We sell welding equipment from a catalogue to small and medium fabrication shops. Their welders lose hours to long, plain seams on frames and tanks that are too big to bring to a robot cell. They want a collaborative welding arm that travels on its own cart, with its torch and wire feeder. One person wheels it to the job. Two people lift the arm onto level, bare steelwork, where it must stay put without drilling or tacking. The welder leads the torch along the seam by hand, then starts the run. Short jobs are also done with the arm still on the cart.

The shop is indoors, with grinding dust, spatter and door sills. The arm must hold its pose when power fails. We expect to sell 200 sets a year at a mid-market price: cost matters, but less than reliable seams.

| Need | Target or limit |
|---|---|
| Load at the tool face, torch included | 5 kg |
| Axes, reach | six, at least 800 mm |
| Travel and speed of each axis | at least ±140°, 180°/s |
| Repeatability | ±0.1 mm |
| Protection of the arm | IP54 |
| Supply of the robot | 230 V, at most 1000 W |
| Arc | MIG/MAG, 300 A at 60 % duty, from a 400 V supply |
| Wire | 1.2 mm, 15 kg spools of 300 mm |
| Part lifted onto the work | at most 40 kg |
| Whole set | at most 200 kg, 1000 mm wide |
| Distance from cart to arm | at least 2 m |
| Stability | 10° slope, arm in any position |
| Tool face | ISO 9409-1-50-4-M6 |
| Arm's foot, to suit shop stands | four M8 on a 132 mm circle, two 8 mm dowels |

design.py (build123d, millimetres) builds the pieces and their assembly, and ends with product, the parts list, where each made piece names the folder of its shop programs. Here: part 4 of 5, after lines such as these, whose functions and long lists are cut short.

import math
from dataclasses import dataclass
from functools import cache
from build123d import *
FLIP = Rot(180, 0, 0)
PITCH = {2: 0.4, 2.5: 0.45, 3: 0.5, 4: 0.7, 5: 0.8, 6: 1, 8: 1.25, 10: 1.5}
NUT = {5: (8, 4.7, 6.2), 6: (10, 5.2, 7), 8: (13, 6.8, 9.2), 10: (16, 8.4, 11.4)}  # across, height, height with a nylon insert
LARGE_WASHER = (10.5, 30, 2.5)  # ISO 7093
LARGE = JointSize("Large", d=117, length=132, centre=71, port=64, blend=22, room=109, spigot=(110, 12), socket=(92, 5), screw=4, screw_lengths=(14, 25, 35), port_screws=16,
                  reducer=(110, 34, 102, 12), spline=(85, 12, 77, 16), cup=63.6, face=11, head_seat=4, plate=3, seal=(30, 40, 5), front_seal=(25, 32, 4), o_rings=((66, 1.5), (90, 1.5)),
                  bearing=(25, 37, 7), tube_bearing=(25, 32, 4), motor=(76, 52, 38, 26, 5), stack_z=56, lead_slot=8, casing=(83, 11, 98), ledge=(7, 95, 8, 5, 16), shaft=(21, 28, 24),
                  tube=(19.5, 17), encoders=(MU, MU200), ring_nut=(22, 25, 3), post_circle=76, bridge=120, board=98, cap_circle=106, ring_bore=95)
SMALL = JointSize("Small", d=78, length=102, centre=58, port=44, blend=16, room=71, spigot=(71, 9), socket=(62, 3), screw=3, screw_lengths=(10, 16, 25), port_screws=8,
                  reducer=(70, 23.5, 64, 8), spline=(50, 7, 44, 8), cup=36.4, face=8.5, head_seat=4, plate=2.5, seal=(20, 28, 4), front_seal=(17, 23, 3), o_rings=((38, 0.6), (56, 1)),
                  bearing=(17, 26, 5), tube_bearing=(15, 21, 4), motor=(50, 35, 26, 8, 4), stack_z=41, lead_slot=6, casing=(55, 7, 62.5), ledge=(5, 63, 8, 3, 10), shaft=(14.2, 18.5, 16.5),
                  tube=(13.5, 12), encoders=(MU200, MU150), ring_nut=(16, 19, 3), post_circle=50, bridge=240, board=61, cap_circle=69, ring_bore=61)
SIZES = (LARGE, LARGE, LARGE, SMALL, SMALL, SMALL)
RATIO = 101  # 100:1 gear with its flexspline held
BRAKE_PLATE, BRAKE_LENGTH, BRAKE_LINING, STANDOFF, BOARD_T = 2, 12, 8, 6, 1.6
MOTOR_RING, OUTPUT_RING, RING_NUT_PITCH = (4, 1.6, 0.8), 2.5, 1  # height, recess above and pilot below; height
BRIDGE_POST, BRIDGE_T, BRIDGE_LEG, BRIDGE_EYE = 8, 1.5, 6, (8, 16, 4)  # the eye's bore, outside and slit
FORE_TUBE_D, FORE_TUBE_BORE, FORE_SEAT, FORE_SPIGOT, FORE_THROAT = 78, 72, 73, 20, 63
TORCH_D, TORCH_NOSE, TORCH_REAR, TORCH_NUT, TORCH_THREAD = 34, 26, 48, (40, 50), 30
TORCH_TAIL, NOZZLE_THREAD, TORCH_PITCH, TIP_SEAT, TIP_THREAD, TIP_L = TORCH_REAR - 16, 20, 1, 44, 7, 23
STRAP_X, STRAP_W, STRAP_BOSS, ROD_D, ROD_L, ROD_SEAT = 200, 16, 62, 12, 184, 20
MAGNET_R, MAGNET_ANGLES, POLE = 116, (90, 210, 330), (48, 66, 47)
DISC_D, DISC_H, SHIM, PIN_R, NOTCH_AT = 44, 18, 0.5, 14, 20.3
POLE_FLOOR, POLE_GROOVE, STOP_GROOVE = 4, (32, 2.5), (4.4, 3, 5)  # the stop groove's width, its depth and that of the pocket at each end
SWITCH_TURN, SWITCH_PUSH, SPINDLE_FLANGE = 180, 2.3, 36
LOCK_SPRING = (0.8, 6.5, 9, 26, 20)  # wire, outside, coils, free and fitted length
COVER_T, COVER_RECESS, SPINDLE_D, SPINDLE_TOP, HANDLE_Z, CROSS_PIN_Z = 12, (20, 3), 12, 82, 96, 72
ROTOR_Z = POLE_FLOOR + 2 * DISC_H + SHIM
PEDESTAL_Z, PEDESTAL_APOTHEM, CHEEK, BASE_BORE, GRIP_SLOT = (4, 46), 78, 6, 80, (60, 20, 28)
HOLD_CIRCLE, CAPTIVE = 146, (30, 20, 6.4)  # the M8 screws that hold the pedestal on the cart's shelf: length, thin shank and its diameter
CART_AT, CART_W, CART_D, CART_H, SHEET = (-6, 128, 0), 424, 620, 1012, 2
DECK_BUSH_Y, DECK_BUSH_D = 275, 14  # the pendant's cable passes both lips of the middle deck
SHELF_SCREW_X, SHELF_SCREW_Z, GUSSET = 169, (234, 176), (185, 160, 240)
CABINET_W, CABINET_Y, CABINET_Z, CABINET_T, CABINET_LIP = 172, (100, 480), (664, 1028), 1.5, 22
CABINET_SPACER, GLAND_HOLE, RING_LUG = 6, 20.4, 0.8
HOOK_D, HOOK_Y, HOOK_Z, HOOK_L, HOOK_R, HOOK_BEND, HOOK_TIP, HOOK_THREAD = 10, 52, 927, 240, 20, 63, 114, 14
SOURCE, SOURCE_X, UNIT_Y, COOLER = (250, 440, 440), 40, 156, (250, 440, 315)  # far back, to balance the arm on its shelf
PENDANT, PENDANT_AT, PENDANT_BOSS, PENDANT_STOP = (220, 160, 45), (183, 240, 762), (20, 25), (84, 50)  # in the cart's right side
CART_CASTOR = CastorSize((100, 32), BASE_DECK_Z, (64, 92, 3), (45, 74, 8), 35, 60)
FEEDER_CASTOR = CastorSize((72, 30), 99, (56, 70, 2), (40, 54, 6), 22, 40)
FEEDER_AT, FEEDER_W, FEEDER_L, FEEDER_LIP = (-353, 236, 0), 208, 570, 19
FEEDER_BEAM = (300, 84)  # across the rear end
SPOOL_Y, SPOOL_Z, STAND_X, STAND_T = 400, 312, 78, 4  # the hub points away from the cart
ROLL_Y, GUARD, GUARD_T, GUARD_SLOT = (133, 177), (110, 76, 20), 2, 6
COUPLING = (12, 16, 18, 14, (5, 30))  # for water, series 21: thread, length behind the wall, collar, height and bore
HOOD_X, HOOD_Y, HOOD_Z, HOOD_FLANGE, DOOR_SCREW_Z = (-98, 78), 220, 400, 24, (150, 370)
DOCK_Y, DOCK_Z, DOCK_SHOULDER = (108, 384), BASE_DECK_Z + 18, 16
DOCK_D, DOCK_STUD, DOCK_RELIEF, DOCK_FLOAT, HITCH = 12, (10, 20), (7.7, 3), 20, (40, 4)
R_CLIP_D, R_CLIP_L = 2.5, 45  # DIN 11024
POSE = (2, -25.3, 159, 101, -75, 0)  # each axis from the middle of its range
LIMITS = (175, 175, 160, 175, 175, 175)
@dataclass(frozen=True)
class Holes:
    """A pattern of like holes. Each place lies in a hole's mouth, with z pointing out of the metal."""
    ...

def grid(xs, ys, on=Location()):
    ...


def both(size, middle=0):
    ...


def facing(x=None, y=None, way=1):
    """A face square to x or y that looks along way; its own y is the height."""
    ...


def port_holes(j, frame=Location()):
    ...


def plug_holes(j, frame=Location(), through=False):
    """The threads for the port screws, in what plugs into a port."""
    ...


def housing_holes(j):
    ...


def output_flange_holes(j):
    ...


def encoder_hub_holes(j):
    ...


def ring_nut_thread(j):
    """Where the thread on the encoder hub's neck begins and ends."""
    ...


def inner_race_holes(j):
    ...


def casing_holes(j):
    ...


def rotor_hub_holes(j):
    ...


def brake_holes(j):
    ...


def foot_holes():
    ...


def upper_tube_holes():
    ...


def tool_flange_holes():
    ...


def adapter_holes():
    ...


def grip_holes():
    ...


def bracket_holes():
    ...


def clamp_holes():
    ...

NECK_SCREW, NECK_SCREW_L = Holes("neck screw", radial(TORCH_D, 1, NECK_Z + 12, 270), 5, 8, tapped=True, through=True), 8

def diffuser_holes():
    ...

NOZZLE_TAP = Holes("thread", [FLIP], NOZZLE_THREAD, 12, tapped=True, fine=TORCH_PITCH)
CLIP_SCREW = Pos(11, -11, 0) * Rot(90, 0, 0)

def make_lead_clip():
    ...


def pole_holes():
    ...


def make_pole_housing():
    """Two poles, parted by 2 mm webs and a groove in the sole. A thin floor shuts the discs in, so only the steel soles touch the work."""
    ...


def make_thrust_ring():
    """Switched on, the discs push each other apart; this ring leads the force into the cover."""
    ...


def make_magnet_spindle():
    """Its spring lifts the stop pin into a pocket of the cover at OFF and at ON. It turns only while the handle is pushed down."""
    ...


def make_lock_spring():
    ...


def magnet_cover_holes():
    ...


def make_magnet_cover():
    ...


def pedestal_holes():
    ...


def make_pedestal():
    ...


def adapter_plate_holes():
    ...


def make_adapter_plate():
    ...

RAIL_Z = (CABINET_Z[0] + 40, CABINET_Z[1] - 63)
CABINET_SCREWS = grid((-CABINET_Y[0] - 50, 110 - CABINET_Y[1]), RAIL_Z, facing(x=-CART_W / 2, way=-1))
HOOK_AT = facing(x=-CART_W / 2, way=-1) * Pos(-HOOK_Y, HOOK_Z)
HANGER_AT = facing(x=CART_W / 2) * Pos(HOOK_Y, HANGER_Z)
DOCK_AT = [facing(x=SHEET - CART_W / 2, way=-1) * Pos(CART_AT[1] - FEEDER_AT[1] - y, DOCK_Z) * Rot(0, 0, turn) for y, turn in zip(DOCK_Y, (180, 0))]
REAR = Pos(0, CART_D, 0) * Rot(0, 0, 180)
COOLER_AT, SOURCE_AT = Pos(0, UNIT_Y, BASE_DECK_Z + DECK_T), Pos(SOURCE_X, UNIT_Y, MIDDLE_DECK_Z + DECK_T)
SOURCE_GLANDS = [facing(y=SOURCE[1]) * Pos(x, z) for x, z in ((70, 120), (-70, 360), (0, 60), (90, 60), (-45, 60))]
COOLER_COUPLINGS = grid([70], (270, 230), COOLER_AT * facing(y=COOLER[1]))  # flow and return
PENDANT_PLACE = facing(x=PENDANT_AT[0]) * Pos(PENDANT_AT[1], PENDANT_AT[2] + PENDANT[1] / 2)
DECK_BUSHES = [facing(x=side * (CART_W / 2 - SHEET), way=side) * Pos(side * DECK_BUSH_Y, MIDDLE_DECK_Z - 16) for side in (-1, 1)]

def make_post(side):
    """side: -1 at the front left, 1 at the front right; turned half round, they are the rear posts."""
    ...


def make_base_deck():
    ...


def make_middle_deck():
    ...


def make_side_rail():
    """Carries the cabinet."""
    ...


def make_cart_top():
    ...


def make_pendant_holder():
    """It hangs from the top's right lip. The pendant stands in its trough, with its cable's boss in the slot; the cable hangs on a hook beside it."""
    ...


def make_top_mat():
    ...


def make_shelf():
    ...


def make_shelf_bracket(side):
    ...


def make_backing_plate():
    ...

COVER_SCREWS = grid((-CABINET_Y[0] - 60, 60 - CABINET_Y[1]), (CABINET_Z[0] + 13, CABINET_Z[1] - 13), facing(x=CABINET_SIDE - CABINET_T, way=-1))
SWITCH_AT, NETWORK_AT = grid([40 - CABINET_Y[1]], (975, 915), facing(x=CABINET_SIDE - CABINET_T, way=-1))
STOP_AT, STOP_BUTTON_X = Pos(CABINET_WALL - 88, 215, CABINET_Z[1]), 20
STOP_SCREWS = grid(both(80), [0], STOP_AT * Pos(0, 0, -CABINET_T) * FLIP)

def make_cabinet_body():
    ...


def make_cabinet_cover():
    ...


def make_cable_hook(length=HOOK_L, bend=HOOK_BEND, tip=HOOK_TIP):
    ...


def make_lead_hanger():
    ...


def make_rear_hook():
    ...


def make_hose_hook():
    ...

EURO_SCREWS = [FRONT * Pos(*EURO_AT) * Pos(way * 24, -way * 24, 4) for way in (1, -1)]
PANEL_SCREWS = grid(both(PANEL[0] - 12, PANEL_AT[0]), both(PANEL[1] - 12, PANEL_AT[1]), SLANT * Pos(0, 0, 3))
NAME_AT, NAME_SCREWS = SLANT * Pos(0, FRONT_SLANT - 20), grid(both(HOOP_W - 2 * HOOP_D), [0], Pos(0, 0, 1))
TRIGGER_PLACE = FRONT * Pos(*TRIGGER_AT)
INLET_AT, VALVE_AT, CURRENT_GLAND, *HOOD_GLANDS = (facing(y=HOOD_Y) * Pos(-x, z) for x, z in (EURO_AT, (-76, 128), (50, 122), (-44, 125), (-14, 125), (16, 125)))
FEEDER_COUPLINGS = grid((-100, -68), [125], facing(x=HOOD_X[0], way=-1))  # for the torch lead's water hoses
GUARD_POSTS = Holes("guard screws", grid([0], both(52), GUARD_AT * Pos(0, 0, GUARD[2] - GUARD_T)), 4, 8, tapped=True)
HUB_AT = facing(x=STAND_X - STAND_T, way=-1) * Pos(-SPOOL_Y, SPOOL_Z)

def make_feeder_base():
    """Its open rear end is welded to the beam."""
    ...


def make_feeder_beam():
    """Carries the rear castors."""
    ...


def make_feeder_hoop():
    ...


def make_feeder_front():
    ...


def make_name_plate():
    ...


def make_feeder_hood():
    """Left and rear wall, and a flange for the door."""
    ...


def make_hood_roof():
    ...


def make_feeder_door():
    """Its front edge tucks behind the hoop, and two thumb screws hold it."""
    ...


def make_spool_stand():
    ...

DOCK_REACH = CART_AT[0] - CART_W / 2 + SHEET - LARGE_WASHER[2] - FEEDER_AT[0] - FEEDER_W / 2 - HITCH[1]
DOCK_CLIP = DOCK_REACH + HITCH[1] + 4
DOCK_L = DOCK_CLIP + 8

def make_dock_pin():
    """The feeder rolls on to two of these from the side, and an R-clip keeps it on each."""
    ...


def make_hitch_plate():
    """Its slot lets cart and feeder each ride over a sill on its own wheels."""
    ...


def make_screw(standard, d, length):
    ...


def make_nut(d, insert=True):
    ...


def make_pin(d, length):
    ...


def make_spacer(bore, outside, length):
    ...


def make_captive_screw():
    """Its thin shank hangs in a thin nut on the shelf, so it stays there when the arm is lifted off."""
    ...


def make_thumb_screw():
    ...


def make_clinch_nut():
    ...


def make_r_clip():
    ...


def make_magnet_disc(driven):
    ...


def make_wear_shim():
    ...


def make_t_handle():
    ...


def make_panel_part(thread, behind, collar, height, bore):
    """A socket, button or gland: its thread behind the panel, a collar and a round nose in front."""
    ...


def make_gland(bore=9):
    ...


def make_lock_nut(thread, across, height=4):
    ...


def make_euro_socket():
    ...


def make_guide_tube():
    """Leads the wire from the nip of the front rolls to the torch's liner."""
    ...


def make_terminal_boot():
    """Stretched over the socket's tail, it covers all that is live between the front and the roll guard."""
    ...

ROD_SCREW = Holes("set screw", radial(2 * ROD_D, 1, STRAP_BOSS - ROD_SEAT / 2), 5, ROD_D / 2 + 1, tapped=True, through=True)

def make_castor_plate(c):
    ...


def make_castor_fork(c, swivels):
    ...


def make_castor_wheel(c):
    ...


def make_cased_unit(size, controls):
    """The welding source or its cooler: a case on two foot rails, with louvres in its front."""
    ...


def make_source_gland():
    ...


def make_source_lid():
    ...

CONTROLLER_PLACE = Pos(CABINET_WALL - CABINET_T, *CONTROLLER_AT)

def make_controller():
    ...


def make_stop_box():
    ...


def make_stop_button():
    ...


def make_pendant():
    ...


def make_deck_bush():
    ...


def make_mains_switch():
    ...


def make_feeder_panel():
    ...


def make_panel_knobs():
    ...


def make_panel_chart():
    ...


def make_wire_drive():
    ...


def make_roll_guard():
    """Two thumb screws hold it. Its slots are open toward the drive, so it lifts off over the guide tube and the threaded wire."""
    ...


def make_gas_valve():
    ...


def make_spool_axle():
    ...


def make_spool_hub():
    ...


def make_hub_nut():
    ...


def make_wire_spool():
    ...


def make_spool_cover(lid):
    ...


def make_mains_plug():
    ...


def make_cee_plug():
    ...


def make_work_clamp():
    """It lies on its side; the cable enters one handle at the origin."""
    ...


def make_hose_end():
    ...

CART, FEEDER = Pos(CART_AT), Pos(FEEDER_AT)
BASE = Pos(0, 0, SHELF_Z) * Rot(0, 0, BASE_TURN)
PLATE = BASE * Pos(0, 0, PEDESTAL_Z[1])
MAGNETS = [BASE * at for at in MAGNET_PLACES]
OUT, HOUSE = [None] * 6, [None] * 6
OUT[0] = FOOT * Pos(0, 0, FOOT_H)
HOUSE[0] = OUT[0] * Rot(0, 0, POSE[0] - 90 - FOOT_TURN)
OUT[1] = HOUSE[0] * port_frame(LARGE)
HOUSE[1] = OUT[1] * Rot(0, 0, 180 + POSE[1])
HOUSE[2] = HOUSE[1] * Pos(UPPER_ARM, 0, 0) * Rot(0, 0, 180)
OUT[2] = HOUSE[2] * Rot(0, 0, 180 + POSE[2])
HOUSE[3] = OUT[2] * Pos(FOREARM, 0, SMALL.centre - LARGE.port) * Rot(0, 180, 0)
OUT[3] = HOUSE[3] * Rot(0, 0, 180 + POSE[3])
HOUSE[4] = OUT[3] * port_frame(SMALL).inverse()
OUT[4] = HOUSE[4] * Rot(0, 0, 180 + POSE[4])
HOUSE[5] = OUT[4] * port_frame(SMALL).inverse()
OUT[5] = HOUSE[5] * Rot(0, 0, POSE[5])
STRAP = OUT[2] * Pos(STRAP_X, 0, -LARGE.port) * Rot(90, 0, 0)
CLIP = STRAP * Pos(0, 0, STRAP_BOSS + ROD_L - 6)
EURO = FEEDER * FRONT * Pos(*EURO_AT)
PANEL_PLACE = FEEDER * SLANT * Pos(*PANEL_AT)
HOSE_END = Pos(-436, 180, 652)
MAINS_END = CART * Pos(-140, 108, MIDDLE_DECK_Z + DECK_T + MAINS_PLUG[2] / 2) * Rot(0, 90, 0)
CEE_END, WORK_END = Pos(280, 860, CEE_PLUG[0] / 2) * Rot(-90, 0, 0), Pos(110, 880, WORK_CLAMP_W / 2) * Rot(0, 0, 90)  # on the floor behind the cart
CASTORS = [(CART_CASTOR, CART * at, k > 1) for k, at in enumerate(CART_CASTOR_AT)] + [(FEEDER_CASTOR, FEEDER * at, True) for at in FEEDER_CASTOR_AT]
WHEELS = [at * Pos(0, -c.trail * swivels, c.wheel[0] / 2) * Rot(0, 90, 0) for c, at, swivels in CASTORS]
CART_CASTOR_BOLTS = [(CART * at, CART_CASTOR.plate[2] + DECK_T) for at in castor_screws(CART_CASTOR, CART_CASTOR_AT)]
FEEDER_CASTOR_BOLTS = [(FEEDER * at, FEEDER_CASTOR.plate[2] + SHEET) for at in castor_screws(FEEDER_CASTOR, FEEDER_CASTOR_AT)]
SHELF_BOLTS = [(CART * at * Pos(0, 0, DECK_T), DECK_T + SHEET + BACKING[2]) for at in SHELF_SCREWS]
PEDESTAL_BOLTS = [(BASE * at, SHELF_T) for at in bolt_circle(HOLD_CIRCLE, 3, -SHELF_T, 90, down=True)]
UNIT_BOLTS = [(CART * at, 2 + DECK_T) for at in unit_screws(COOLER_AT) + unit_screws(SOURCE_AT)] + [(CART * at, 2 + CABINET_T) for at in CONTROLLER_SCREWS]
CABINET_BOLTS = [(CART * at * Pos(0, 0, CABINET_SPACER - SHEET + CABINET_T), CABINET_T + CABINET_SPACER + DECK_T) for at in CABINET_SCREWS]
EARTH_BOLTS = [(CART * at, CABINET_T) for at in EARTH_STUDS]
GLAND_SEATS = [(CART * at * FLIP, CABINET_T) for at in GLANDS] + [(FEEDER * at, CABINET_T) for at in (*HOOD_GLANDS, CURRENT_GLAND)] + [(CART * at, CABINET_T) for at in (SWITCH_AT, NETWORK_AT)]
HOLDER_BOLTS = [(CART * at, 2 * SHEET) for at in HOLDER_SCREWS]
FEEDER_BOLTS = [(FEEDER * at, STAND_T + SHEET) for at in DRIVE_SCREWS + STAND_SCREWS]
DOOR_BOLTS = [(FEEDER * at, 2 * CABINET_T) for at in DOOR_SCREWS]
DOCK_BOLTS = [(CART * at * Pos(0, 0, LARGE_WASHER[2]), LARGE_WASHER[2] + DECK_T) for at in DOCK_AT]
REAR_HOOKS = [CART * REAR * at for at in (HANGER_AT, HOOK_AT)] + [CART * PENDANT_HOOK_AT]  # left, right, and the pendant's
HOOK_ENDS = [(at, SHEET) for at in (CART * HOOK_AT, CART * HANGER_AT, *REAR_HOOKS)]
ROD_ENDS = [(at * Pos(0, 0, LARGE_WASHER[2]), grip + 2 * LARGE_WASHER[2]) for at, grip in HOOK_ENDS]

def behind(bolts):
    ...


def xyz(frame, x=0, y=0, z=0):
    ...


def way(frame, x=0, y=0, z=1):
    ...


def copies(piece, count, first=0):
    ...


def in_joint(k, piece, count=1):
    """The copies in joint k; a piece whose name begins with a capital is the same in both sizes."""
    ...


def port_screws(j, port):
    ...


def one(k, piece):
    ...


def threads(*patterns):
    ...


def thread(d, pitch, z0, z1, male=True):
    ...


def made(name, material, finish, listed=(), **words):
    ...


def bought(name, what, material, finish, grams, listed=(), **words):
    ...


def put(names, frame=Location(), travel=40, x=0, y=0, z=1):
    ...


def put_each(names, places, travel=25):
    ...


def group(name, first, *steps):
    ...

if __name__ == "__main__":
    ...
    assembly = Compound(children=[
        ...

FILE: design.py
        STRAP * ROD_SCREW.at[0] * make_screw("ISO4026", 5, 6),  # Rod screw-1
        CLIP * make_lead_clip(),  # Lead clip-1
        CLIP * CLIP_SCREW * make_screw("ISO4762", 5, 30),  # Clip screw-1
        *[at * make_nut(5) for at in behind([(CLIP * CLIP_SCREW, 22)])],  # Clip nut
        BASE * make_pedestal(),  # Pedestal-1
        PLATE * make_adapter_plate(),  # Adapter plate-1
        *[PLATE * at * make_screw("ISO4762", 10, 35) for at in adapter_plate_holes()[0].seats],  # Plate screw
        *[at * make_pole_housing() for at in MAGNETS],  # Pole housing
        *[at * Pos(0, NOTCH_AT, 0.5) * make_pin(3, 8) for at in MAGNETS],  # Clocking pin
        *[at * Pos(0, 0, POLE_FLOOR) * make_magnet_disc(False) for at in MAGNETS],  # Fixed magnet
        *[at * Pos(0, 0, POLE_FLOOR + DISC_H) * make_wear_shim() for at in MAGNETS],  # Wear shim
        *[at * Pos(0, 0, ROTOR_Z - DISC_H) * make_magnet_disc(True) for at in MAGNETS],  # Turning magnet
        *[at * make_magnet_spindle() for at in MAGNETS],  # Magnet spindle
        *[at * Pos(0, -PIN_R, ROTOR_Z - 4) * make_pin(4, 10) for at in MAGNETS],  # Drive pin
        *[at * Pos(0, PIN_R, ROTOR_Z - 4.8) * make_pin(4, 16) for at in MAGNETS],  # Stop pin
        *[at * Pos(0, 0, ROTOR_Z) * make_lock_spring() for at in MAGNETS],  # Lock spring
        *[at * Pos(0, 0, POLE[2]) * FLIP * make_thrust_ring() for at in MAGNETS],  # Thrust ring
        *[at * Pos(0, 0, POLE[2]) * make_magnet_cover() for at in MAGNETS],  # Magnet cover
        *[at * Pos(0, 0, POLE[2]) * on * make_screw("ISO4762", 4, 12) for at in MAGNETS for on in magnet_cover_holes()[0].seats],  # Cover screw
        *[at * make_t_handle() for at in MAGNETS],  # T handle
        *[at * Pos(-8, 0, CROSS_PIN_Z) * Rot(0, 90, 0) * make_pin(3, 16) for at in MAGNETS],  # Cross pin
        *[BASE * at * make_screw("ISO10642", 5, 12) for at in pedestal_holes()[1].at],  # Cheek screw
        CART * make_base_deck(),  # Base deck-1
        *[at * make_post(-1) for at in (CART, CART * REAR)],  # Left post
        *[at * make_post(1) for at in (CART, CART * REAR)],  # Right post
        CART * make_middle_deck(),  # Middle deck-1
        *[CART * at * make_deck_bush() for at in DECK_BUSHES],  # Deck bush
        *[CART * Pos(SHEET - CART_W / 2, 0, z) * make_side_rail() for z in RAIL_Z],  # Side rail
        CART * Pos(0, CART_D / 2, CART_H) * make_cart_top(),  # Cart top-1
        CART * Pos(0, CART_D / 2, CART_H) * make_top_mat(),  # Top mat-1
        CART * make_shelf(),  # Shelf-1
        *[at * make_lock_nut(8, 13, PEDESTAL_Z[0]) for at in behind(PEDESTAL_BOLTS)],  # Pedestal nut
        *[at * make_captive_screw() for at, _ in PEDESTAL_BOLTS],  # Pedestal screw
        CART * make_shelf_bracket(-1),  # Left shelf bracket-1
        CART * make_shelf_bracket(1),  # Right shelf bracket-1
        *[CART * at * make_backing_plate() for at in grid(both(-2 * SHELF_SCREW_X), [sum(SHELF_SCREW_Z) / 2], facing(y=SHEET))],  # Backing plate
        *[at * make_screw("ISO7380", 6, 20) for at, _ in SHELF_BOLTS],  # Shelf screw
        *[at * make_nut(6) for at in behind(SHELF_BOLTS)],  # Shelf nut
        *[at * make_castor_fork(c, False) for c, at, _ in CASTORS[:2]],  # Cart fixed fork
        *[at * make_castor_wheel(CART_CASTOR) for at in WHEELS[:2]],  # Cart front wheel
        *[at * make_castor_plate(c) for c, at, _ in CASTORS[2:4]],  # Cart castor plate
        *[at * make_castor_fork(c, True) for c, at, _ in CASTORS[2:4]],  # Cart swivel fork
        *[at * make_castor_wheel(CART_CASTOR) for at in WHEELS[2:4]],  # Cart rear wheel
        *[at * make_screw("ISO7380", 8, 16) for at, _ in CART_CASTOR_BOLTS],  # Cart castor screw
        *[at * make_nut(8) for at in behind(CART_CASTOR_BOLTS)],  # Cart castor nut
        CART * COOLER_AT * make_cased_unit(COOLER, False),  # Water cooler-1
        *[CART * at * make_spacer(COUPLING[4][0], *COUPLING[2:4]) for at in COOLER_COUPLINGS],  # Cooler coupling

        CART * SOURCE_AT * make_cased_unit(SOURCE, True),  # Welding source-1
        CART * SOURCE_AT * make_source_lid(),  # Source lid-1
        *[CART * SOURCE_AT * at * make_source_gland() for at in SOURCE_GLANDS],  # Source gland
        CART * CONTROLLER_PLACE * make_controller(),  # Controller-1
        *[at * make_screw("ISO7380", 6, 16) for at, _ in UNIT_BOLTS],  # Unit screw
        *[at * make_nut(6) for at in behind(UNIT_BOLTS)],  # Unit nut
        CART * make_cabinet_body(),  # Cabinet body-1
        CART * make_cabinet_cover(),  # Cabinet cover-1
        *[CART * at * Pos(0, 0, -SHEET) * make_spacer(6.4, 12, CABINET_SPACER) for at in CABINET_SCREWS],  # Cabinet spacer
        *[at * make_screw("ISO7380", 6, 20) for at, _ in CABINET_BOLTS],  # Cabinet screw
        *[at * make_nut(6) for at in behind(CABINET_BOLTS)],  # Cabinet nut
        *[CART * at * make_screw("TAPPING", 4.2, 9.5) for at in COVER_SCREWS],  # Sheet screw
        *[at * make_gland() for at, _ in GLAND_SEATS[:7]],  # Cable gland
        FEEDER * CURRENT_GLAND * make_gland(14),  # Current gland-1
        *[at * make_lock_nut(20, 24) for at in behind(GLAND_SEATS)],  # Gland nut
        *[at * make_screw("ISO7380", 5, 16) for at, _ in EARTH_BOLTS],  # Earth screw
        *[at * make_nut(5, False) for at in behind(EARTH_BOLTS)],  # Earth nut
        *[at * Pos(0, 0, NUT[5][1] + RING_LUG) * make_nut(5) for at in behind(EARTH_BOLTS)],  # Earth lock nut
        CART * STOP_AT * make_stop_box(),  # Stop box-1
        CART * STOP_AT * Pos(STOP_BUTTON_X, 0, 32) * make_stop_button(),  # Stop button-1
        *[CART * at * make_screw("ISO7380", 6, 12) for at in STOP_SCREWS],  # Stop box screw
        CART * SWITCH_AT * make_mains_switch(),  # Mains switch-1
        CART * NETWORK_AT * make_panel_part(20, 16, 26, 14, (15, 12)),  # Network socket-1
        CART * make_pendant_holder(),  # Pendant holder-1
        *[at * make_screw("ISO7380", 4, 8) for at, _ in HOLDER_BOLTS],  # Holder screw
        *[at * make_clinch_nut() for at in behind(HOLDER_BOLTS)],  # Holder nut
        CART * PENDANT_PLACE * make_pendant(),  # Teach pendant-1
        CART * PENDANT_PLACE * Pos(*PENDANT_STOP, PENDANT[2]) * make_stop_button(),  # Pendant stop button-1
        CART * HOOK_AT * make_cable_hook(),  # Cable hook-1
        CART * HANGER_AT * make_lead_hanger(),  # Lead hanger-1
        REAR_HOOKS[0] * make_hose_hook(),  # Hose hook-1
        *[at * make_rear_hook() for at in REAR_HOOKS[1:]],  # Rear hook
        *[at * make_nut(10, False) for at in [at for at, _ in ROD_ENDS] + behind(ROD_ENDS)],  # Rod nut
        *[at * make_spacer(*LARGE_WASHER) for at in [at for at, _ in HOOK_ENDS] + behind(HOOK_ENDS)],  # Hook washer
        *[CART * at * make_spacer(*LARGE_WASHER) for at in DOCK_AT],  # Dock washer
        *[at * make_dock_pin() for at, _ in DOCK_BOLTS],  # Dock pin
        *[at * make_nut(10) for at in behind(DOCK_BOLTS)],  # Dock nut
        *[at * Pos(0, 0, DOCK_CLIP) * make_r_clip() for at, _ in DOCK_BOLTS],  # Dock clip
        HOSE_END * make_hose_end(),  # Gas regulator-1
        MAINS_END * make_mains_plug(),  # Mains plug-1
        CEE_END * make_cee_plug(),  # Source plug-1
        WORK_END * make_work_clamp(),  # Work clamp-1
        FEEDER * make_feeder_base(),  # Feeder base-1
        FEEDER * make_feeder_beam(),  # Feeder beam-1
        FEEDER * make_feeder_hoop(),  # Feeder hoop-1
        FEEDER * make_feeder_front(),  # Feeder front-1
        FEEDER * NAME_AT * make_name_plate(),  # Name plate-1
        *[FEEDER * NAME_AT * at * make_screw("TAPPING", 2.9, 6.5) for at in NAME_SCREWS],  # Name plate screw
        FEEDER * make_feeder_hood(),  # Feeder hood-1
        FEEDER * Pos(0, 0, HOOD_Z) * make_hood_roof(),  # Hood roof-1
        FEEDER * make_feeder_door(),  # Feeder door-1
        *[at * make_thumb_screw() for at, _ in DOOR_BOLTS],  # Door screw
        *[at * make_clinch_nut() for at in behind(DOOR_BOLTS)],  # Door nut
        *[FEEDER * at * make_hitch_plate() for at in grid(DOCK_Y, [DOCK_Z], facing(x=FEEDER_W / 2))],  # Hitch plate
        FEEDER * make_spool_stand(),  # Spool stand-1
        FEEDER * make_wire_drive(),  # Wire drive-1
        FEEDER * make_roll_guard(),  # Roll guard-1
        *[FEEDER * at * Pos(0, 0, GUARD_T) * make_thumb_screw() for at in GUARD_POSTS.at],  # Guard screw
        *[at * make_screw("ISO7380", 6, 16) for at, _ in FEEDER_BOLTS],  # Feeder screw
        *[at * make_nut(6) for at in behind(FEEDER_BOLTS)],  # Feeder nut
        FEEDER * VALVE_AT * make_gas_valve(),  # Gas valve-1
        FEEDER * INLET_AT * make_panel_part(12, 8, 18, 12, (2.5, 20)),  # Wire inlet-1
        FEEDER * TRIGGER_PLACE * make_panel_part(12, 8, 18, 7, (9, 6)),  # Trigger socket-1
        *[FEEDER * at * make_panel_part(*COUPLING) for at in FEEDER_COUPLINGS],  # Water coupling
        *[FEEDER * at * make_lock_nut(12, 17) for at in [VALVE_AT] + behind([(INLET_AT, CABINET_T), (TRIGGER_PLACE, SHEET), *[(at, CABINET_T) for at in FEEDER_COUPLINGS]])],  # Panel nut
        FEEDER * HUB_AT * make_spool_axle(),  # Spool axle-1
        FEEDER * HUB_AT * make_spool_hub(),  # Spool hub-1
        *[at * make_screw("ISO4762", 10, 20) for at in behind([(FEEDER * HUB_AT, STAND_T)])],  # Hub screw
        FEEDER * HUB_AT * make_wire_spool(),  # Wire spool-1
        FEEDER * HUB_AT * make_hub_nut(),  # Hub nut-1
        FEEDER * HUB_AT * make_spool_cover(False),  # Spool cover-1
        FEEDER * HUB_AT * make_spool_cover(True),  # Spool lid-1
        EURO * make_euro_socket(),  # Euro socket-1
        EURO * make_terminal_boot(),  # Terminal boot-1
        EURO * make_guide_tube(),  # Guide tube-1
        PANEL_PLACE * make_feeder_panel(),  # Feeder panel-1
        PANEL_PLACE * make_panel_knobs(),  # Panel knobs-1
        PANEL_PLACE * make_panel_chart(),  # Panel chart-1
        *[FEEDER * at * make_screw("TAPPING", 4.2, 9.5) for at in EURO_SCREWS + PANEL_SCREWS],  # Sheet screw
        *[at * make_castor_plate(c) for c, at, _ in CASTORS[4:]],  # Feeder castor plate
        *[at * make_castor_fork(c, True) for c, at, _ in CASTORS[4:]],  # Feeder swivel fork
        *[at * make_castor_wheel(FEEDER_CASTOR) for at in WHEELS[4:]],  # Feeder wheel
        *[at * make_screw("ISO7380", 6, 12) for at, _ in FEEDER_CASTOR_BOLTS],  # Feeder castor screw
        *[at * make_nut(6) for at in behind(FEEDER_CASTOR_BOLTS)],  # Feeder castor nut
    ])

    ALU, CAST, STEEL, STAINLESS = "aluminium 6061-T6", "aluminium A356", "mild steel S235", "stainless steel 304"
    WHITE, BLACK, RED, ANODISED = "#ecebea paint", "#1d1c20 paint", "#b81c2c paint", "#17171b anodised"
    pieces, joins, joints, couples, stops, springs = {}, [], [], [], [], []
    for j, gear, motor, brake, bearing, tube_bearing, grams in (
            (LARGE, "25, 100 to 1, 140 N m average load", "76 x 26, bore 38, 2 N m", "1.5 N m, 48 V 8 W", 6805, 6705, (205, 360, 480, 110, 155, 270, 155, 170, 340, 20, 42, 19, 3.5)),
            (SMALL, "14, high-torque type, 100 to 1, 14 N m average load", "50 x 8, bore 26, 0.25 N m", "0.3 N m, 48 V 5 W", 6803, 6702, (48, 110, 175, 42, 35, 40, 38, 27, 125, 16, 29, 12, 1.7))):
        reducer, motor, brake = f"strain wave reducer, hat type with sealed crossed roller bearing, size {gear}", f"frameless torque motor {motor}, 48 V, 3100 rpm", f"spring-applied hollow-shaft brake {brake}"
        n = j.name
        pieces |= (made(f"{n} housing", CAST, WHITE, threads(*housing_holes(j))) | made(f"{n} motor casing", ALU, "aluminium", threads(*casing_holes(j)))
                   | made(f"{n} output flange", "aluminium 7075-T6", "aluminium", threads(*output_flange_holes(j))) | made(f"{n} output tube", STAINLESS, "stainless steel")
                   | made(f"{n} seal plate", ALU, "aluminium") | made(f"{n} input shaft", "alloy steel 42CrMo4", "bright steel") | made(f"{n} cable bridge", "aluminium 5052-H32", "aluminium")
                   | made(f"{n} rotor hub", "aluminium 7075-T6", "grey anodised", threads(*rotor_hub_holes(j)))
                   | made(f"{n} encoder hub", "stainless steel 303", "stainless steel", threads(encoder_hub_holes(j)) + thread(j.ring_nut[0], RING_NUT_PITCH, *ring_nut_thread(j)))
                   | made(f"{n} drive board", "FR4", "green") | made(f"{n} felt ring", "felt", "light grey felt") | made(f"{n} cap gasket", "foam", "black rubber")
                   | made(f"{n} cap", "PC-ABS", "#e4e0df plastic") | made(f"{n} cap ring", "PC-ABS", "#dc3f22 plastic")
                   | bought(f"{n} circular spline", reducer, "ductile iron", "grey steel", grams[0])
                   | bought(f"{n} inner race", reducer, "bearing steel", "bright steel", grams[1], threads(inner_race_holes(j)))
                   | bought(f"{n} outer race", reducer, "bearing steel", "bright steel", grams[2]) | bought(f"{n} flexspline", reducer, "alloy steel", "grey steel", grams[3])
                   | bought(f"{n} wave generator", reducer, "alloy steel", "bright steel", grams[4]) | bought(f"{n} stator", motor, "laminated silicon steel", "steel", grams[5])
                   | bought(f"{n} windings", motor, "copper, potted", "copper", grams[6]) | bought(f"{n} rotor", motor, "steel ring with neodymium magnets", "nickel", grams[7])
                   | bought(f"{n} brake", brake, "steel", "blackened steel", grams[8], threads(*brake_holes(j))) | bought(f"{n} brake disc", brake, "steel", "grey steel", grams[9])
                   | bought(f"{n} ring nut", "thin panel nut M{}x1, hexagon {}, {} thick".format(*j.ring_nut), "brass", "brass", 3, thread(j.ring_nut[0], RING_NUT_PITCH, 0, j.ring_nut[2], False))
                   | bought(f"{n} grommet", f"split cable grommet for a hole of {j.tube[1]}", "rubber NBR", "black rubber", 2)
                   | bought(f"{n} lip seal", "shaft seal {}x{}x{} NBR".format(*j.seal), "rubber NBR", "black rubber", 3)
                   | bought(f"{n} front lip seal", "shaft seal {}x{}x{} NBR".format(*j.front_seal), "rubber NBR", "black rubber", 2)
                   | {f"{n} {side} O ring": {"bought": "ORING {}x{}".format(*size)} for side, size in zip(("front", "rear"), j.o_rings)}
                   | bought(f"{n} wave spring", f"wave spring washer for bearing bore {j.bearing[1]}, free height 3.2, 40 N", "spring steel", "bright steel", round(j.bearing[1] / 75, 1), flexible=True)
                   | {f"{n} bearing {ring} ring": {"bought": f"BEARING {bearing}"} for ring in ("inner", "outer")}
                   | {f"{n} {use} screw": {"bought": f"{standard} M{j.screw}x{length}"} for use, standard, length in zip(("port", "output", "reducer"), ("ISO10642", "ISO4762", "ISO4762"), j.screw_lengths)}
                   | {f"{n} drive screw": {"bought": f"ISO4762 M{j.ledge[3]}x{j.ledge[4]}"}})
        for use, e, ring_grams in zip(("motor", "output"), j.encoders, grams[10:]):
            pieces |= bought(f"{n} {use} encoder ring", f"magnetic nonius encoder ring {e.outside}, {e.pairs} pole pairs, poles {e.pole} wide", "steel", "dark grey paint", ring_grams)
            pieces |= bought(f"{n} {use} encoder reader", f"magnetic absolute encoder reader {e.chip}, {e.body} x {e.body}", "plastic", "black plastic", 0.1)
        for ring in ("inner", "outer"):
            pieces |= bought(f"{n} tube bearing {ring} ring", "thin section ball bearing {} ZZ, {} x {} x {}".format(tube_bearing, *j.tube_bearing), "bearing steel", "bright steel", grams[12])
    LEAD, SOURCE_NAME = "water-cooled MIG torch lead 350 A, 3 m, with Euro plug", "MIG/MAG inverter welding source 350 A, 400 V 13 kVA, with circuit breaker, thermal cut-out and coolant interlock"
    NECK_NAME = "water-cooled robot torch neck 350 A, 22 degrees, insulated, with cooled tip holder"
    DRIVE_NAME, COOLER_NAME = "four-roll feed unit with insulated body, roll guard and gearmotor 24 V 80 W", "torch water cooler 230 V 300 W with fuse and flow switch, filled with 6 l"
    PENDANT_NAME = "teach pendant 24 V with 7 inch touch screen, two-channel emergency stop, three-position enabling switch, and reset, start and pause keys"
    PANEL_NAME, KEYS_NAME = "feeder control unit 24 V with motor driver, two potentiometers and two buttons", "sealed keypad with four keys and lead, 24 V"
    STOP_NAME, ENCLOSURE, HUB_NAME = "emergency stop button box, two break contacts, 24 V 2 A", "spool enclosure 300 with latched lid", "spool hub 50 with friction brake"
    for entry in (
            made("Foot", ALU, WHITE, threads(*foot_holes())), made("Upper arm tube", ALU, WHITE, threads(*upper_tube_holes())), made("Grey band", "silicone", "#8e9096 plastic"),
            made("Foot floor", "aluminium 5052-H32", "aluminium"), made("Elbow", CAST, WHITE), made("Forearm tube", ALU, WHITE), made("Forearm end", ALU, WHITE, threads(plug_holes(SMALL, through=True))),
            made("Wrist band", "silicone", "#ecebea plastic"), made("Tool flange", ALU, "aluminium", threads(*tool_flange_holes())), made("Light ring", "silicone", "#dfe2e6 plastic"),
            made("Tool board", "FR4", "green"), made("Grip adapter", ALU, ANODISED, threads(*adapter_holes())), made("Grip", ALU, ANODISED, threads(*grip_holes())),
            made("Torch bracket", ALU, ANODISED, threads(*bracket_holes())), made("Torch clamp", ALU, ANODISED, threads(*clamp_holes())),
            made("Clamp cap", ALU, ANODISED), made("Torch body", "phenolic laminate", "black plastic", thread(TORCH_THREAD, 1.5, TORCH_TAIL, TORCH_REAR - 4) + threads(NECK_SCREW)),
            made("Support rod", "stainless steel 303", "stainless steel"), made("Lead clip", "PA12", "black plastic"),
            made("Pedestal", ALU, ANODISED, threads(*pedestal_holes())), made("Adapter plate", ALU, ANODISED, threads(*adapter_plate_holes())),
            made("Pole housing", STEEL, "blackened steel", threads(*pole_holes())), made("Wear shim", "acetal (POM)", "white plastic"),
            made("Magnet spindle", "stainless steel 303", "stainless steel"), made("Magnet cover", ALU, "#e0b448 paint"),
            made("Thrust ring", "acetal (POM)", "white plastic"), made("Lock spring", STAINLESS, "stainless steel"),
            *[made(name, STEEL, BLACK) for name in ("Base deck", "Left post", "Right post", "Middle deck", "Side rail", "Cart top", "Backing plate",
                                                    "Pendant holder", "Cabinet body", "Cabinet cover", "Feeder base", "Feeder beam", "Feeder hood", "Hood roof", "Feeder door", "Hitch plate", "Spool stand")],
            bought("Pedestal nut", "thin nut ISO4035 M8, 4 high, not plated", "mild steel", "#333136 paint", 3),
            bought("Pedestal screw", "captive socket cap screw M8x30 with thin shank", "steel", "blackened steel", 16, thread(8, PITCH[8], -CAPTIVE[1], -CAPTIVE[0])),
            made("Shelf", STEEL, "#333136 paint"), made("Top mat", "rubber NBR", "black rubber"), made("Feeder hoop", STEEL, RED), made("Feeder front", STEEL, RED),
            made("Name plate", "aluminium 5052-H32", "aluminium"), *[made(f"{side} shelf bracket", "structural steel S355", BLACK) for side in ("Left", "Right")],
            *[made(*kind, thread(10, 1.5, -HOOK_THREAD, HOOK_THREAD))
              for kind in (("Cable hook", STAINLESS, "stainless steel"), *[(name, STEEL, "blackened steel") for name in ("Lead hanger", "Hose hook", "Rear hook")])],
            made("Dock pin", STEEL, "blackened steel", thread(10, 1.5, -DOCK_STUD[1], -DOCK_RELIEF[1])),
            bought("Dock clip", "R-clip 2.5 mm, for 9 to 13 mm pin, DIN11024, zinc-plated", "spring steel", "zinc steel", 4.1, flexible=True),
            *[bought(f"{use} screw", "knurled thumb screw M4 x 8, low, head 16 x 3.5", "steel", "blackened steel", 6, thread(4, 0.7, 0, -8)) for use in ("Door", "Guard")],
            bought("Mains plug", "European mains plug CEE 7/7, 16 A, moulded on its cord", "PVC", "black plastic", 45),
            bought("Source plug", "industrial plug IEC 60309, 400 V 32 A, 3P+E", "PA6", "#b81c2c plastic", 220), bought("Work clamp", "spring work clamp 400 A", "steel", "zinc steel", 420),
            *[bought(name, f"hexagon standoff M2.5x{length}, male 6 and female, 4 across flats", "brass", "brass", 0.8, thread(2.5, 0.45, 0, -6) + thread(2.5, 0.45, length, length - 5.2, False))
              for name, length in (("Standoff", STANDOFF), ("Bridge standoff", BRIDGE_POST))],
            bought("Bridge grommet", f"split cable grommet for a hole of {BRIDGE_EYE[0]} in a panel of {BRIDGE_T}", "rubber NBR", "black rubber", 0.4),
            bought("Foot socket", "circular panel socket M20, 2 power pins 20 A and 3 signal pins, IP67", "brass", "nickel", 35, thread(20, 1.5, 0, -14) + thread(20, 1, 4, 15)),
            bought("Arm cable plug", "angled circular plug M20, 2 power pins 20 A and 3 signal pins", "zinc", "black plastic", 60, thread(20, 1, 0, 13, False)),
            bought("Drag button", "short push button M12x1 with leads, 24 V, IP65", "stainless steel", "stainless steel", 6, thread(12, 1, 0, -8)),
            bought("Tool socket", "M8 panel socket with leads, 8 pins, 30 V 1.5 A", "brass", "nickel", 6, thread(8, 1, 0, -8) + thread(8, 1, 3.5, 9)),
            bought("Key plug", "M8 angled plug, 8 pins", "brass", "black plastic", 8, thread(8, 1, 0, 6, False)),
            bought("Tool board spacer", "spacer sleeve 2.7x5x3", "PA6", "white plastic", 0.1), bought("Cabinet spacer", "spacer sleeve 6.4x12x6", "aluminium", "aluminium", 1.3),
            *[bought(f"{use} washer", "large washer ISO7093 M10, 30 x 2.5", "mild steel", "zinc steel", 12) for use in ("Hook", "Dock")],
            bought("Key strip", KEYS_NAME, "PC", "black plastic", 10), bought("Keys", KEYS_NAME, "PC", "white plastic", 4),
            bought("Torch sleeve", NECK_NAME, "brass", "brass", 72), bought("Torch neck", NECK_NAME, "brass", "#9a6c42 brass", 130), bought("Neck insulation", NECK_NAME, "PTFE", "white plastic", 20),
            bought("Neck conductor", NECK_NAME, "copper", "copper", 160), bought("Diffuser", NECK_NAME, "copper", "copper", 24, threads(*diffuser_holes())),
            bought("Nozzle insulator", NECK_NAME, "ceramic", "black plastic", 13, thread(NOZZLE_THREAD, TORCH_PITCH, 12, 20)),
            bought("Nozzle", "conical MIG gas nozzle M20x1, 60 long, mouth 15.5", "copper", "copper", 86, threads(NOZZLE_TAP)),
            bought("Contact tip", "MIG contact tip M6 for 1.2 wire", "copper", "copper", 10, thread(6, 1, 0, -TIP_THREAD)),
            bought("Wire liner", "spiral liner 2 x 4 for 1.2 wire", "spring steel", "bright steel", 25, flexible=True),
            bought("Lead nut", LEAD, "PA6", "black plastic", 60, thread(TORCH_THREAD, 1.5, 1, 20, False)), *[bought(f"{end} relief", LEAD, "PA6", "black plastic", 50) for end in ("Torch", "Plug")],
            bought("Lead fitting", LEAD, "brass", "brass", 165), bought("Euro plug", LEAD, "PA6", "black plastic", 260, thread(33, 2, 0, 15, False)),
            bought("Euro socket", "Euro central socket 500 A with insulating flange and gas nipple", "brass", "black plastic", 220, thread(33, 2, 5, 20)),
            bought("Terminal boot", "insulating boot for a Euro socket", "rubber EPDM", "black rubber", 14), bought("Guide tube", "capillary guide tube 5 x 2 with a collar, for a Euro socket, cut to 130", "brass", "brass", 18),
            bought("Trigger socket", "round panel socket M12x1, 2 pins, 24 V, for the trigger of a hand torch", "zinc", "nickel", 7, thread(12, 1, 0, -8)),
            bought("Forearm strap", f"hinged band clamp {FORE_TUBE_D} with a socket for a rod of {ROD_D}", "stainless steel", "#55524e paint", 150, threads(ROD_SCREW)),
            bought("Fixed magnet", "neodymium magnet N52 44x18 with a notch, magnetised across", "neodymium", "nickel", 205),
            bought("Turning magnet", "neodymium magnet N52 43.8x18 with two drive holes, magnetised across", "neodymium", "nickel", 202),
            bought("T handle", "T-handle 54 with plain bore 12", "aluminium", "#a9abb0 paint", 32), bought("Cross pin", "spring pin ISO 8752 3x16", "spring steel", "blackened steel", 0.6),
            bought("Water coupling", "self-closing bulkhead quick coupling series 21, M12x1, for hose 8x5", "brass", "nickel", 20, thread(12, 1, 0, -10)),
            bought("Water cooler", COOLER_NAME, "steel", BLACK, 21000), bought("Cooler coupling", COOLER_NAME, "brass", "nickel", 20), bought("Welding source", SOURCE_NAME, "steel", BLACK, 29000),
            bought("Source lid", SOURCE_NAME, "steel", RED, 1500), bought("Source gland", SOURCE_NAME, "PA6", "black plastic", 14),
            bought("Controller", "robot controller 230 V with fuse T6.3 A, supply 48 V 1000 W with fuse T8 A, brake chopper, two-channel stop relay with monitored reset, drive contactors and a safe brake supply with fuse 2 A",
                   "steel", "dark grey paint", 4500),
            bought("Teach pendant", PENDANT_NAME, "PC-ABS", "black plastic", 1100), bought("Pendant stop button", PENDANT_NAME, "PC", "#c8262c plastic", 20),
            bought("Deck bush", f"strain relief bush for a cable of 8.6 in a hole of {DECK_BUSH_D}", "PA6", "black plastic", 1.5),
            bought("Mains switch", "two-pole rotary mains switch M20x1.5 with leads, 250 V 10 A", "PA6", "black plastic", 20, thread(20, 1.5, 0, -12)),
            bought("Network socket", "RJ45 panel socket M20x1.5 with patch lead", "PA6", "black plastic", 12, thread(20, 1.5, 0, -12)),
            *[bought(f"{use} gland", f"cable gland M20x1.5 for {size}", "PA6", "black plastic", 12, thread(20, 1.5, 0, -9)) for use, size in (("Cable", "6 to 10"), ("Current", "10 to 14"))],
            bought("Gland nut", "lock nut M20x1.5", "PA6", "black plastic", 2, thread(20, 1.5, 0, 4, False)),
            bought("Stop box", STOP_NAME, "PC", "black plastic", 110, threads(Holes("inserts", grid(both(80), [0], FLIP), 6, 13, tapped=True))),
            bought("Stop button", STOP_NAME, "PC", "#c8262c plastic", 20), bought("Gas regulator", "shielding gas regulator with hose tail", "brass", "brass", 450),
            bought("Wire drive", DRIVE_NAME, "aluminium", "black plastic", 2260, threads(GUARD_POSTS)), bought("Roll guard", DRIVE_NAME, "PC", "black plastic", 40),
            bought("Gas valve", "gas solenoid valve 24 V 5 W with M12 bulkhead inlet", "brass", "black plastic", 110, thread(12, 1, 0, 18)),
            bought("Panel nut", "panel nut M12x1", "brass", "brass", 4, thread(12, 1, 0, 4, False)),
            bought("Wire inlet", "insulating wire inlet guide M12x1", "PA6", "black plastic", 4, thread(12, 1, 0, -8)),
            bought("Spool axle", HUB_NAME, "steel", "zinc steel", 450, thread(10, 1.5, 0, 20, False)), bought("Spool hub", HUB_NAME, "PA6-GF30", "black plastic", 280, thread(50, 3, 104, 122)),
            bought("Hub nut", "spool nut M50x3", "PA6-GF30", "black plastic", 35, thread(50, 3, 110, 120, False)),
            bought("Wire spool", "welding wire 1.2 on spool S300, 15 kg", "steel", "copper", 15700),
            bought("Spool cover", ENCLOSURE, "PP", "black plastic", 450), bought("Spool lid", ENCLOSURE, "PP", "black plastic", 350),
            bought("Feeder panel", PANEL_NAME, "steel", "#403c3e paint", 260), bought("Panel knobs", PANEL_NAME, "ABS", "black plastic", 12),
            bought("Panel chart", PANEL_NAME, "aluminium", "#c4bec0 paint", 6)):
        pieces |= entry
    for what, steel, wheel, finish, grams in (("fixed castor with brake 100x32 polyurethane, 150 kg", ["Cart fixed fork"], "Cart front wheel", BLACK, 240),
                                              ("swivel castor with brake 100x32 polyurethane, 150 kg", ["Cart castor plate", "Cart swivel fork"], "Cart rear wheel", BLACK, 240),
                                              ("swivel castor with brake 72x30 rubber, 60 kg", ["Feeder castor plate", "Feeder swivel fork"], "Feeder wheel", "zinc steel", 90)):
        pieces |= bought(wheel, what, "PA6", "#6f6d72 plastic", grams)
        for name in steel:
            pieces |= bought(name, what, "steel", finish, grams)
    pieces |= {name: {"bought": what} for name, what in {
        "Board screw": "ISO4762 M2.5x6", "Bridge screw": "ISO4762 M2.5x6", "Brake screw": "ISO4762 M2.5x16", "Cap screw": "ISO10642 M2.5x10", "Foot dowel": "ISO2338 8x20", "Forearm pin": "ISO2338 4x6",
        "Rotor hub screw": "ISO4026 M3x6", "Ring screw": "ISO10642 M2x6", "Encoder hub screw": "ISO4026 M2.5x2.5", "Tool board screw": "ISO4762 M2.5x10", "Tool dowel": "ISO2338 6x12",
        "Tool screw": "ISO4762 M6x12", "Clip screw": "ISO4762 M5x30", "Clip nut": "ISO7040 M5", "Plate screw": "ISO4762 M10x35", "Drive pin": "ISO2338 4x10", "Stop pin": "ISO2338 4x16", "Clocking pin": "ISO2338 3x8",
        "Dock nut": "ISO7040 M10", "Door nut": "CLINCH M4", "Holder nut": "CLINCH M4", "Name plate screw": "TAPPING 2.9x6.5", "Unit screw": "ISO7380 M6x16", "Cabinet screw": "ISO7380 M6x20", "Sheet screw": "TAPPING 4.2x9.5",
        "Stop box screw": "ISO7380 M6x12", "Rod nut": "ISO4032 M10", "Feeder screw": "ISO7380 M6x16", "Hub screw": "ISO4762 M10x20", "Feeder castor screw": "ISO7380 M6x12",
        "Rod screw": "ISO4026 M5x6", "Holder screw": "ISO7380 M4x8", "Earth screw": "ISO7380 M5x16", "Earth nut": "ISO4032 M5", "Earth lock nut": "ISO7040 M5",
        **{f"{use} nut": "ISO7040 M6" for use in ("Shelf", "Unit", "Cabinet", "Feeder", "Feeder castor")}}.items()}
    pieces |= {name: {"bought": what, "finish": "blackened steel"} for name, what in {
        "Foot bolt": "ISO4762 M8x30", "Grip screw": "ISO4762 M5x20", "Clamp screw": "ISO4762 M6x30", "Pinch screw": "ISO4762 M3x30", "Neck screw": "ISO4026 M5x8", "Cover screw": "ISO4762 M4x12",
        "Cheek screw": "ISO10642 M5x12", "Shelf screw": "ISO7380 M6x20", "Cart castor screw": "ISO7380 M8x16", "Cart castor nut": "ISO7040 M8"}.items()}

    AXES = ("base", "shoulder", "elbow", "wrist 1", "wrist 2", "wrist 3")
    LINKS = ("cart", "shoulder link", "upper arm", "forearm", "wrist 1 link", "wrist 2 link", "tool")
    bodies = {link: [] for link in LINKS}  # the magnetic base, which lifts off once it is unscrewed and switched off, counts with the cart
    bodies["upper arm"] += ["Upper arm tube-1", *copies("Grey band", 2), *port_screws(LARGE, 3), *port_screws(LARGE, 4)]
    bodies["forearm"] += ["Elbow-1", "Forearm tube-1", "Forearm end-1", *copies("Forearm pin", 2), "Wrist band-1", *port_screws(SMALL, 3),
                          "Forearm strap-1", "Support rod-1", "Rod screw-1", "Lead clip-1", "Clip screw-1", "Clip nut-1"]
    bodies["tool"] += [f"{name}-1" for name in ("Tool flange", "Light ring", "Tool board", "Drag button", "Tool socket", "Key plug", "Grip adapter", "Tool dowel", "Grip", "Key strip", "Keys",
                                                "Torch bracket", "Torch clamp", "Torch body", "Torch sleeve", "Torch neck", "Diffuser", "Contact tip", "Nozzle insulator", "Nozzle",
                                                "Clamp cap", "Neck screw", "Neck insulation", "Neck conductor", "Wire liner", "Lead fitting", "Lead nut", "Torch relief")]
    bodies["tool"] += [c for name, count in (("Tool board spacer", 2), ("Tool board screw", 2), ("Tool screw", 4), ("Grip screw", 8), ("Clamp screw", 2), ("Pinch screw", 4)) for c in copies(name, count)]
    cartridges, plug_in, fix_drive, close = [], [], [], []

    for k, (j, axis, at) in enumerate(zip(SIZES, AXES, HOUSE)):
        housing_moves = k < 2
        housed, output = (LINKS[k + 1], LINKS[k]) if housing_moves else (LINKS[k], LINKS[k + 1])
        inner, outer = in_joint(k, "bearing inner ring", 2), in_joint(k, "bearing outer ring", 2)
        screws = {use: in_joint(k, f"{use} screw", count) for use, count in (("port", j.port_screws), ("output", j.spline[3]), ("reducer", j.reducer[3]), ("drive", j.ledge[2]),
                                                                            ("Rotor hub", 2), ("Ring", 3), ("Encoder hub", 2), ("Brake", 3), ("Board", 1), ("Bridge", 2), ("Cap", 4))}
        standoffs, posts = in_joint(k, "Standoff", 3), in_joint(k, "Bridge standoff", 2)
        these = lambda *names: [one(k, name) for name in names]
        readers = these("motor encoder reader", "output encoder reader")
        bodies[housed] += [*these("housing", "motor casing", "seal plate", "lip seal", "rear O ring", "outer race", "flexspline", "stator", "windings", "wave spring", "brake", "drive board",
                                  "cable bridge", "Bridge grommet", "cap gasket", "cap", "cap ring"),
                           outer[1], *standoffs, *posts, *readers, *[screw for use in ("reducer", "drive", "Brake", "Board", "Bridge", "Cap") for screw in screws[use]]]
        bodies[output] += [*these("output flange", "front lip seal", "front O ring", "output tube", "encoder hub", "tube bearing inner ring", "ring nut", "grommet", "circular spline",
                                  "inner race", "output encoder ring", "felt ring"),
                           outer[0], *screws["port"], *screws["output"], *screws["Encoder hub"]]
        bodies[f"{axis} rotor"] = [*these("input shaft", "rotor", "wave generator", "rotor hub", "tube bearing outer ring", "brake disc", "motor encoder ring"),
                                   *inner, *screws["Rotor hub"], *screws["Ring"]]
        joins += [[*these(a, b), how] for a, b, how in (("stator", "motor casing", "glue"), ("rotor", "input shaft", "glue"), ("wave generator", "input shaft", "press"),
                                                        ("tube bearing outer ring", "rotor hub", "press"), ("lip seal", "seal plate", "press"), ("output tube", "output flange", "press"),
                                                        ("front lip seal", "output flange", "press"), ("rotor hub", "input shaft", "glue"))]
        joins += [[ring, one(k, "input shaft"), "press"] for ring in inner] + [[outer[0], one(k, "output flange"), "glue"], [outer[1], one(k, "motor casing"), "glue"]]
        joins += [[reader, one(k, "drive board"), "solder"] for reader in readers] + [[*these("grommet", "output flange"), "press"], [*these("Bridge grommet", "cable bridge"), "press"]]
        joints += [{"name": axis, "type": "hinge", "on": LINKS[k], "moves": LINKS[k + 1], "at": xyz(at, z=j.face + j.reducer[1] / 2), "axis": way(at), "range": [-LIMITS[k] - POSE[k], LIMITS[k] - POSE[k]]},
                   {"name": f"{axis} motor", "type": "hinge", "on": housed, "moves": f"{axis} rotor", "at": xyz(at, z=j.stack_z), "axis": way(at)}]
        couples.append({"follows": f"{axis} motor", "drive": axis, "ratio": -RATIO if housing_moves else RATIO, "between": these("wave generator", "flexspline" if housing_moves else "circular spline"), "unit": True})
        front, rear = lambda names, travel=j.length: put(names, at, travel, z=-1), lambda names, travel=60: put(names, at, travel)
        cartridges += [group(f"{axis} shaft", one(k, "input shaft"), front(these("rotor")), rear([inner[1], outer[1]])),
                       group(f"{axis} seal", one(k, "seal plate"), front(these("lip seal"))),
                       group(f"{axis} gear", these("flexspline", "outer race", "inner race", "circular spline", "wave generator"), front(these("front O ring")), rear(these("rear O ring"))),
                       group(f"{axis} output", one(k, "output flange"), rear(these("front lip seal")), rear(these("output tube")), front(these("grommet"))),
                       group(f"{axis} board", one(k, "drive board"), front(readers[0], 10), rear(readers[1], 10)),
                       group(f"{axis} hub", one(k, "rotor hub"), rear(these("tube bearing inner ring", "tube bearing outer ring"))),
                       group(f"{axis} drive", one(k, "motor casing"), front(these("stator", "windings")), front(these("wave spring")), front(f"@{axis} shaft"), front(f"@{axis} seal"),
                             front(f"@{axis} gear"), front(screws["reducer"]), front([inner[0], outer[0]]), front(f"@{axis} output"), front(screws["output"]),
                             rear(f"@{axis} hub"), *put_each(screws["Rotor hub"], [at * on for on in rotor_hub_holes(j)[1].at]),
                             rear(these("encoder hub")), *put_each(screws["Encoder hub"], [OUT[k] * on for on in encoder_hub_holes(j).at]))]
        plug_in.append([rear(these("felt ring")), rear(f"@{axis} drive"), *put_each(screws["port"], port_holes(j, OUT[k]).at)])
        fix_drive.append([rear(screws["drive"], j.length), *map(rear, (these("brake", "brake disc"), screws["Brake"], these("motor encoder ring"), screws["Ring"], standoffs, f"@{axis} board",
                                                                       screws["Board"], posts, *these("output encoder ring", "ring nut", "cable bridge"), screws["Bridge"], these("Bridge grommet")))])
        close.append([rear(these("cap gasket"), 15), rear(these("cap"), 15), rear(these("cap ring"), 15), rear(screws["Cap"], 15)])

    switches = []
    for k, at in enumerate(MAGNETS):
        m = lambda name: f"{name}-{k + 1}"
        turn, push = f"magnet {k + 1}", f"magnet {k + 1} lock"
        bodies[m("switch")] = [m("Turning magnet")]
        bodies[m("handle")] = [m(name) for name in ("Magnet spindle", "Drive pin", "Stop pin", "T handle", "Cross pin", "Lock spring")]
        joints += [{"name": turn, "type": "hinge", "on": "cart", "moves": m("switch"), "at": xyz(at, z=ROTOR_Z - DISC_H / 2), "axis": [0, 0, 1], "range": [0, SWITCH_TURN],
                    "after": {push: SWITCH_PUSH}, "holds_by": [m("Stop pin"), m("Magnet cover")]},
                   {"name": push, "type": "slide", "on": m("switch"), "moves": m("handle"), "at": xyz(at, z=POLE[2]), "axis": [0, 0, -1], "range": [0, SWITCH_PUSH]}]
        stops += [{"joint": turn, "at": angle, "between": [m("Stop pin"), m("Magnet cover")]} for angle in (0, SWITCH_TURN)]
        stops += [{"joint": push, "at": depth, "between": [m("Magnet spindle"), m(other)]} for depth, other in ((0, "Magnet cover"), (SWITCH_PUSH, "Turning magnet"))]
        springs.append({"copy": m("Lock spring"), "from": [m("switch"), xyz(at, z=ROTOR_Z)], "to": [m("handle"), xyz(at, z=ROTOR_Z + LOCK_SPRING[4])]})
        joins += [[m("Fixed magnet"), m("Pole housing"), "glue"], [m("Clocking pin"), m("Pole housing"), "press"]]
        joins.append([m("Pole housing"), "Shelf-1", "magnet"])
        joins += [[m(pin), m("Magnet spindle"), "press"] for pin in ("Drive pin", "Stop pin", "Cross pin")]
        inside = [m(name) for name in ("Fixed magnet", "Wear shim", "Turning magnet", "Thrust ring", "Lock spring", "@spindle", "Magnet cover")]
        switches += [group(m("spindle"), m("Magnet spindle"), put([m("Drive pin"), m("Stop pin")], z=-1)),
                     group(m("magnet"), m("Pole housing"), put(m("Clocking pin"), z=-1), *[put(name, travel=60) for name in (*inside, copies("Cover screw", 4, 4 * k), m("T handle"))],
                           put(m("Cross pin"), at, x=1, z=0))]

    bodies["feeder"] = [f"{name}-1" for name in ("Feeder base", "Feeder beam", "Feeder hoop", "Feeder front", "Name plate", "Feeder hood", "Hood roof", "Feeder door", "Spool stand", "Wire drive", "Roll guard",
                                                 "Gas valve", "Wire inlet", "Trigger socket", "Current gland", "Spool axle", "Hub screw", "Spool cover", "Spool lid", "Euro socket",
                                                 "Terminal boot", "Guide tube", "Euro plug", "Plug relief", "Feeder panel", "Panel knobs", "Panel chart")]
    bodies["feeder"] += [c for kind in (("Name plate screw", 2), ("Door screw", 2), ("Door nut", 2), ("Hitch plate", 2), ("Feeder screw", 6), ("Feeder nut", 6), ("Panel nut", 5), ("Sheet screw", 6, 4),
                                        ("Guard screw", 2), ("Water coupling", 2), ("Cable gland", 3, 4), ("Gland nut", 4, 4), ("Feeder castor plate", 4),
                                        ("Feeder castor screw", 16), ("Feeder castor nut", 16)) for c in copies(*kind)]
    for clip, (at, _) in zip(copies("Dock clip", 2), DOCK_BOLTS):
        bodies[clip.lower()] = [clip]
        joints.append({"name": clip.lower(), "type": "slide", "on": "cart", "moves": clip.lower(), "at": xyz(at, z=DOCK_CLIP), "axis": way(at, -1, 0, 0), "range": [0, R_CLIP_L], "comes_out": True})
    joints.append({"name": "dock", "type": "slide", "on": "cart", "moves": "feeder", "at": xyz(DOCK_BOLTS[0][0], z=DOCK_REACH), "axis": [-1, 0, 0], "range": [0, DOCK_L - DOCK_REACH + (FEEDER_BEAM[0] - FEEDER_W) / 2],
                   "comes_out": True, "after": {clip.lower(): R_CLIP_L for clip in copies("Dock clip", 2)}})
    stops.append({"joint": "dock", "at": 0, "between": ["Hitch plate-1", "Dock pin-1"]})

    castor_steps = []
    FORKS = copies("Cart fixed fork", 2) + copies("Cart swivel fork", 2) + copies("Feeder swivel fork", 4)
    WHEEL_NAMES = copies("Cart front wheel", 2) + copies("Cart rear wheel", 2) + copies("Feeder wheel", 4)
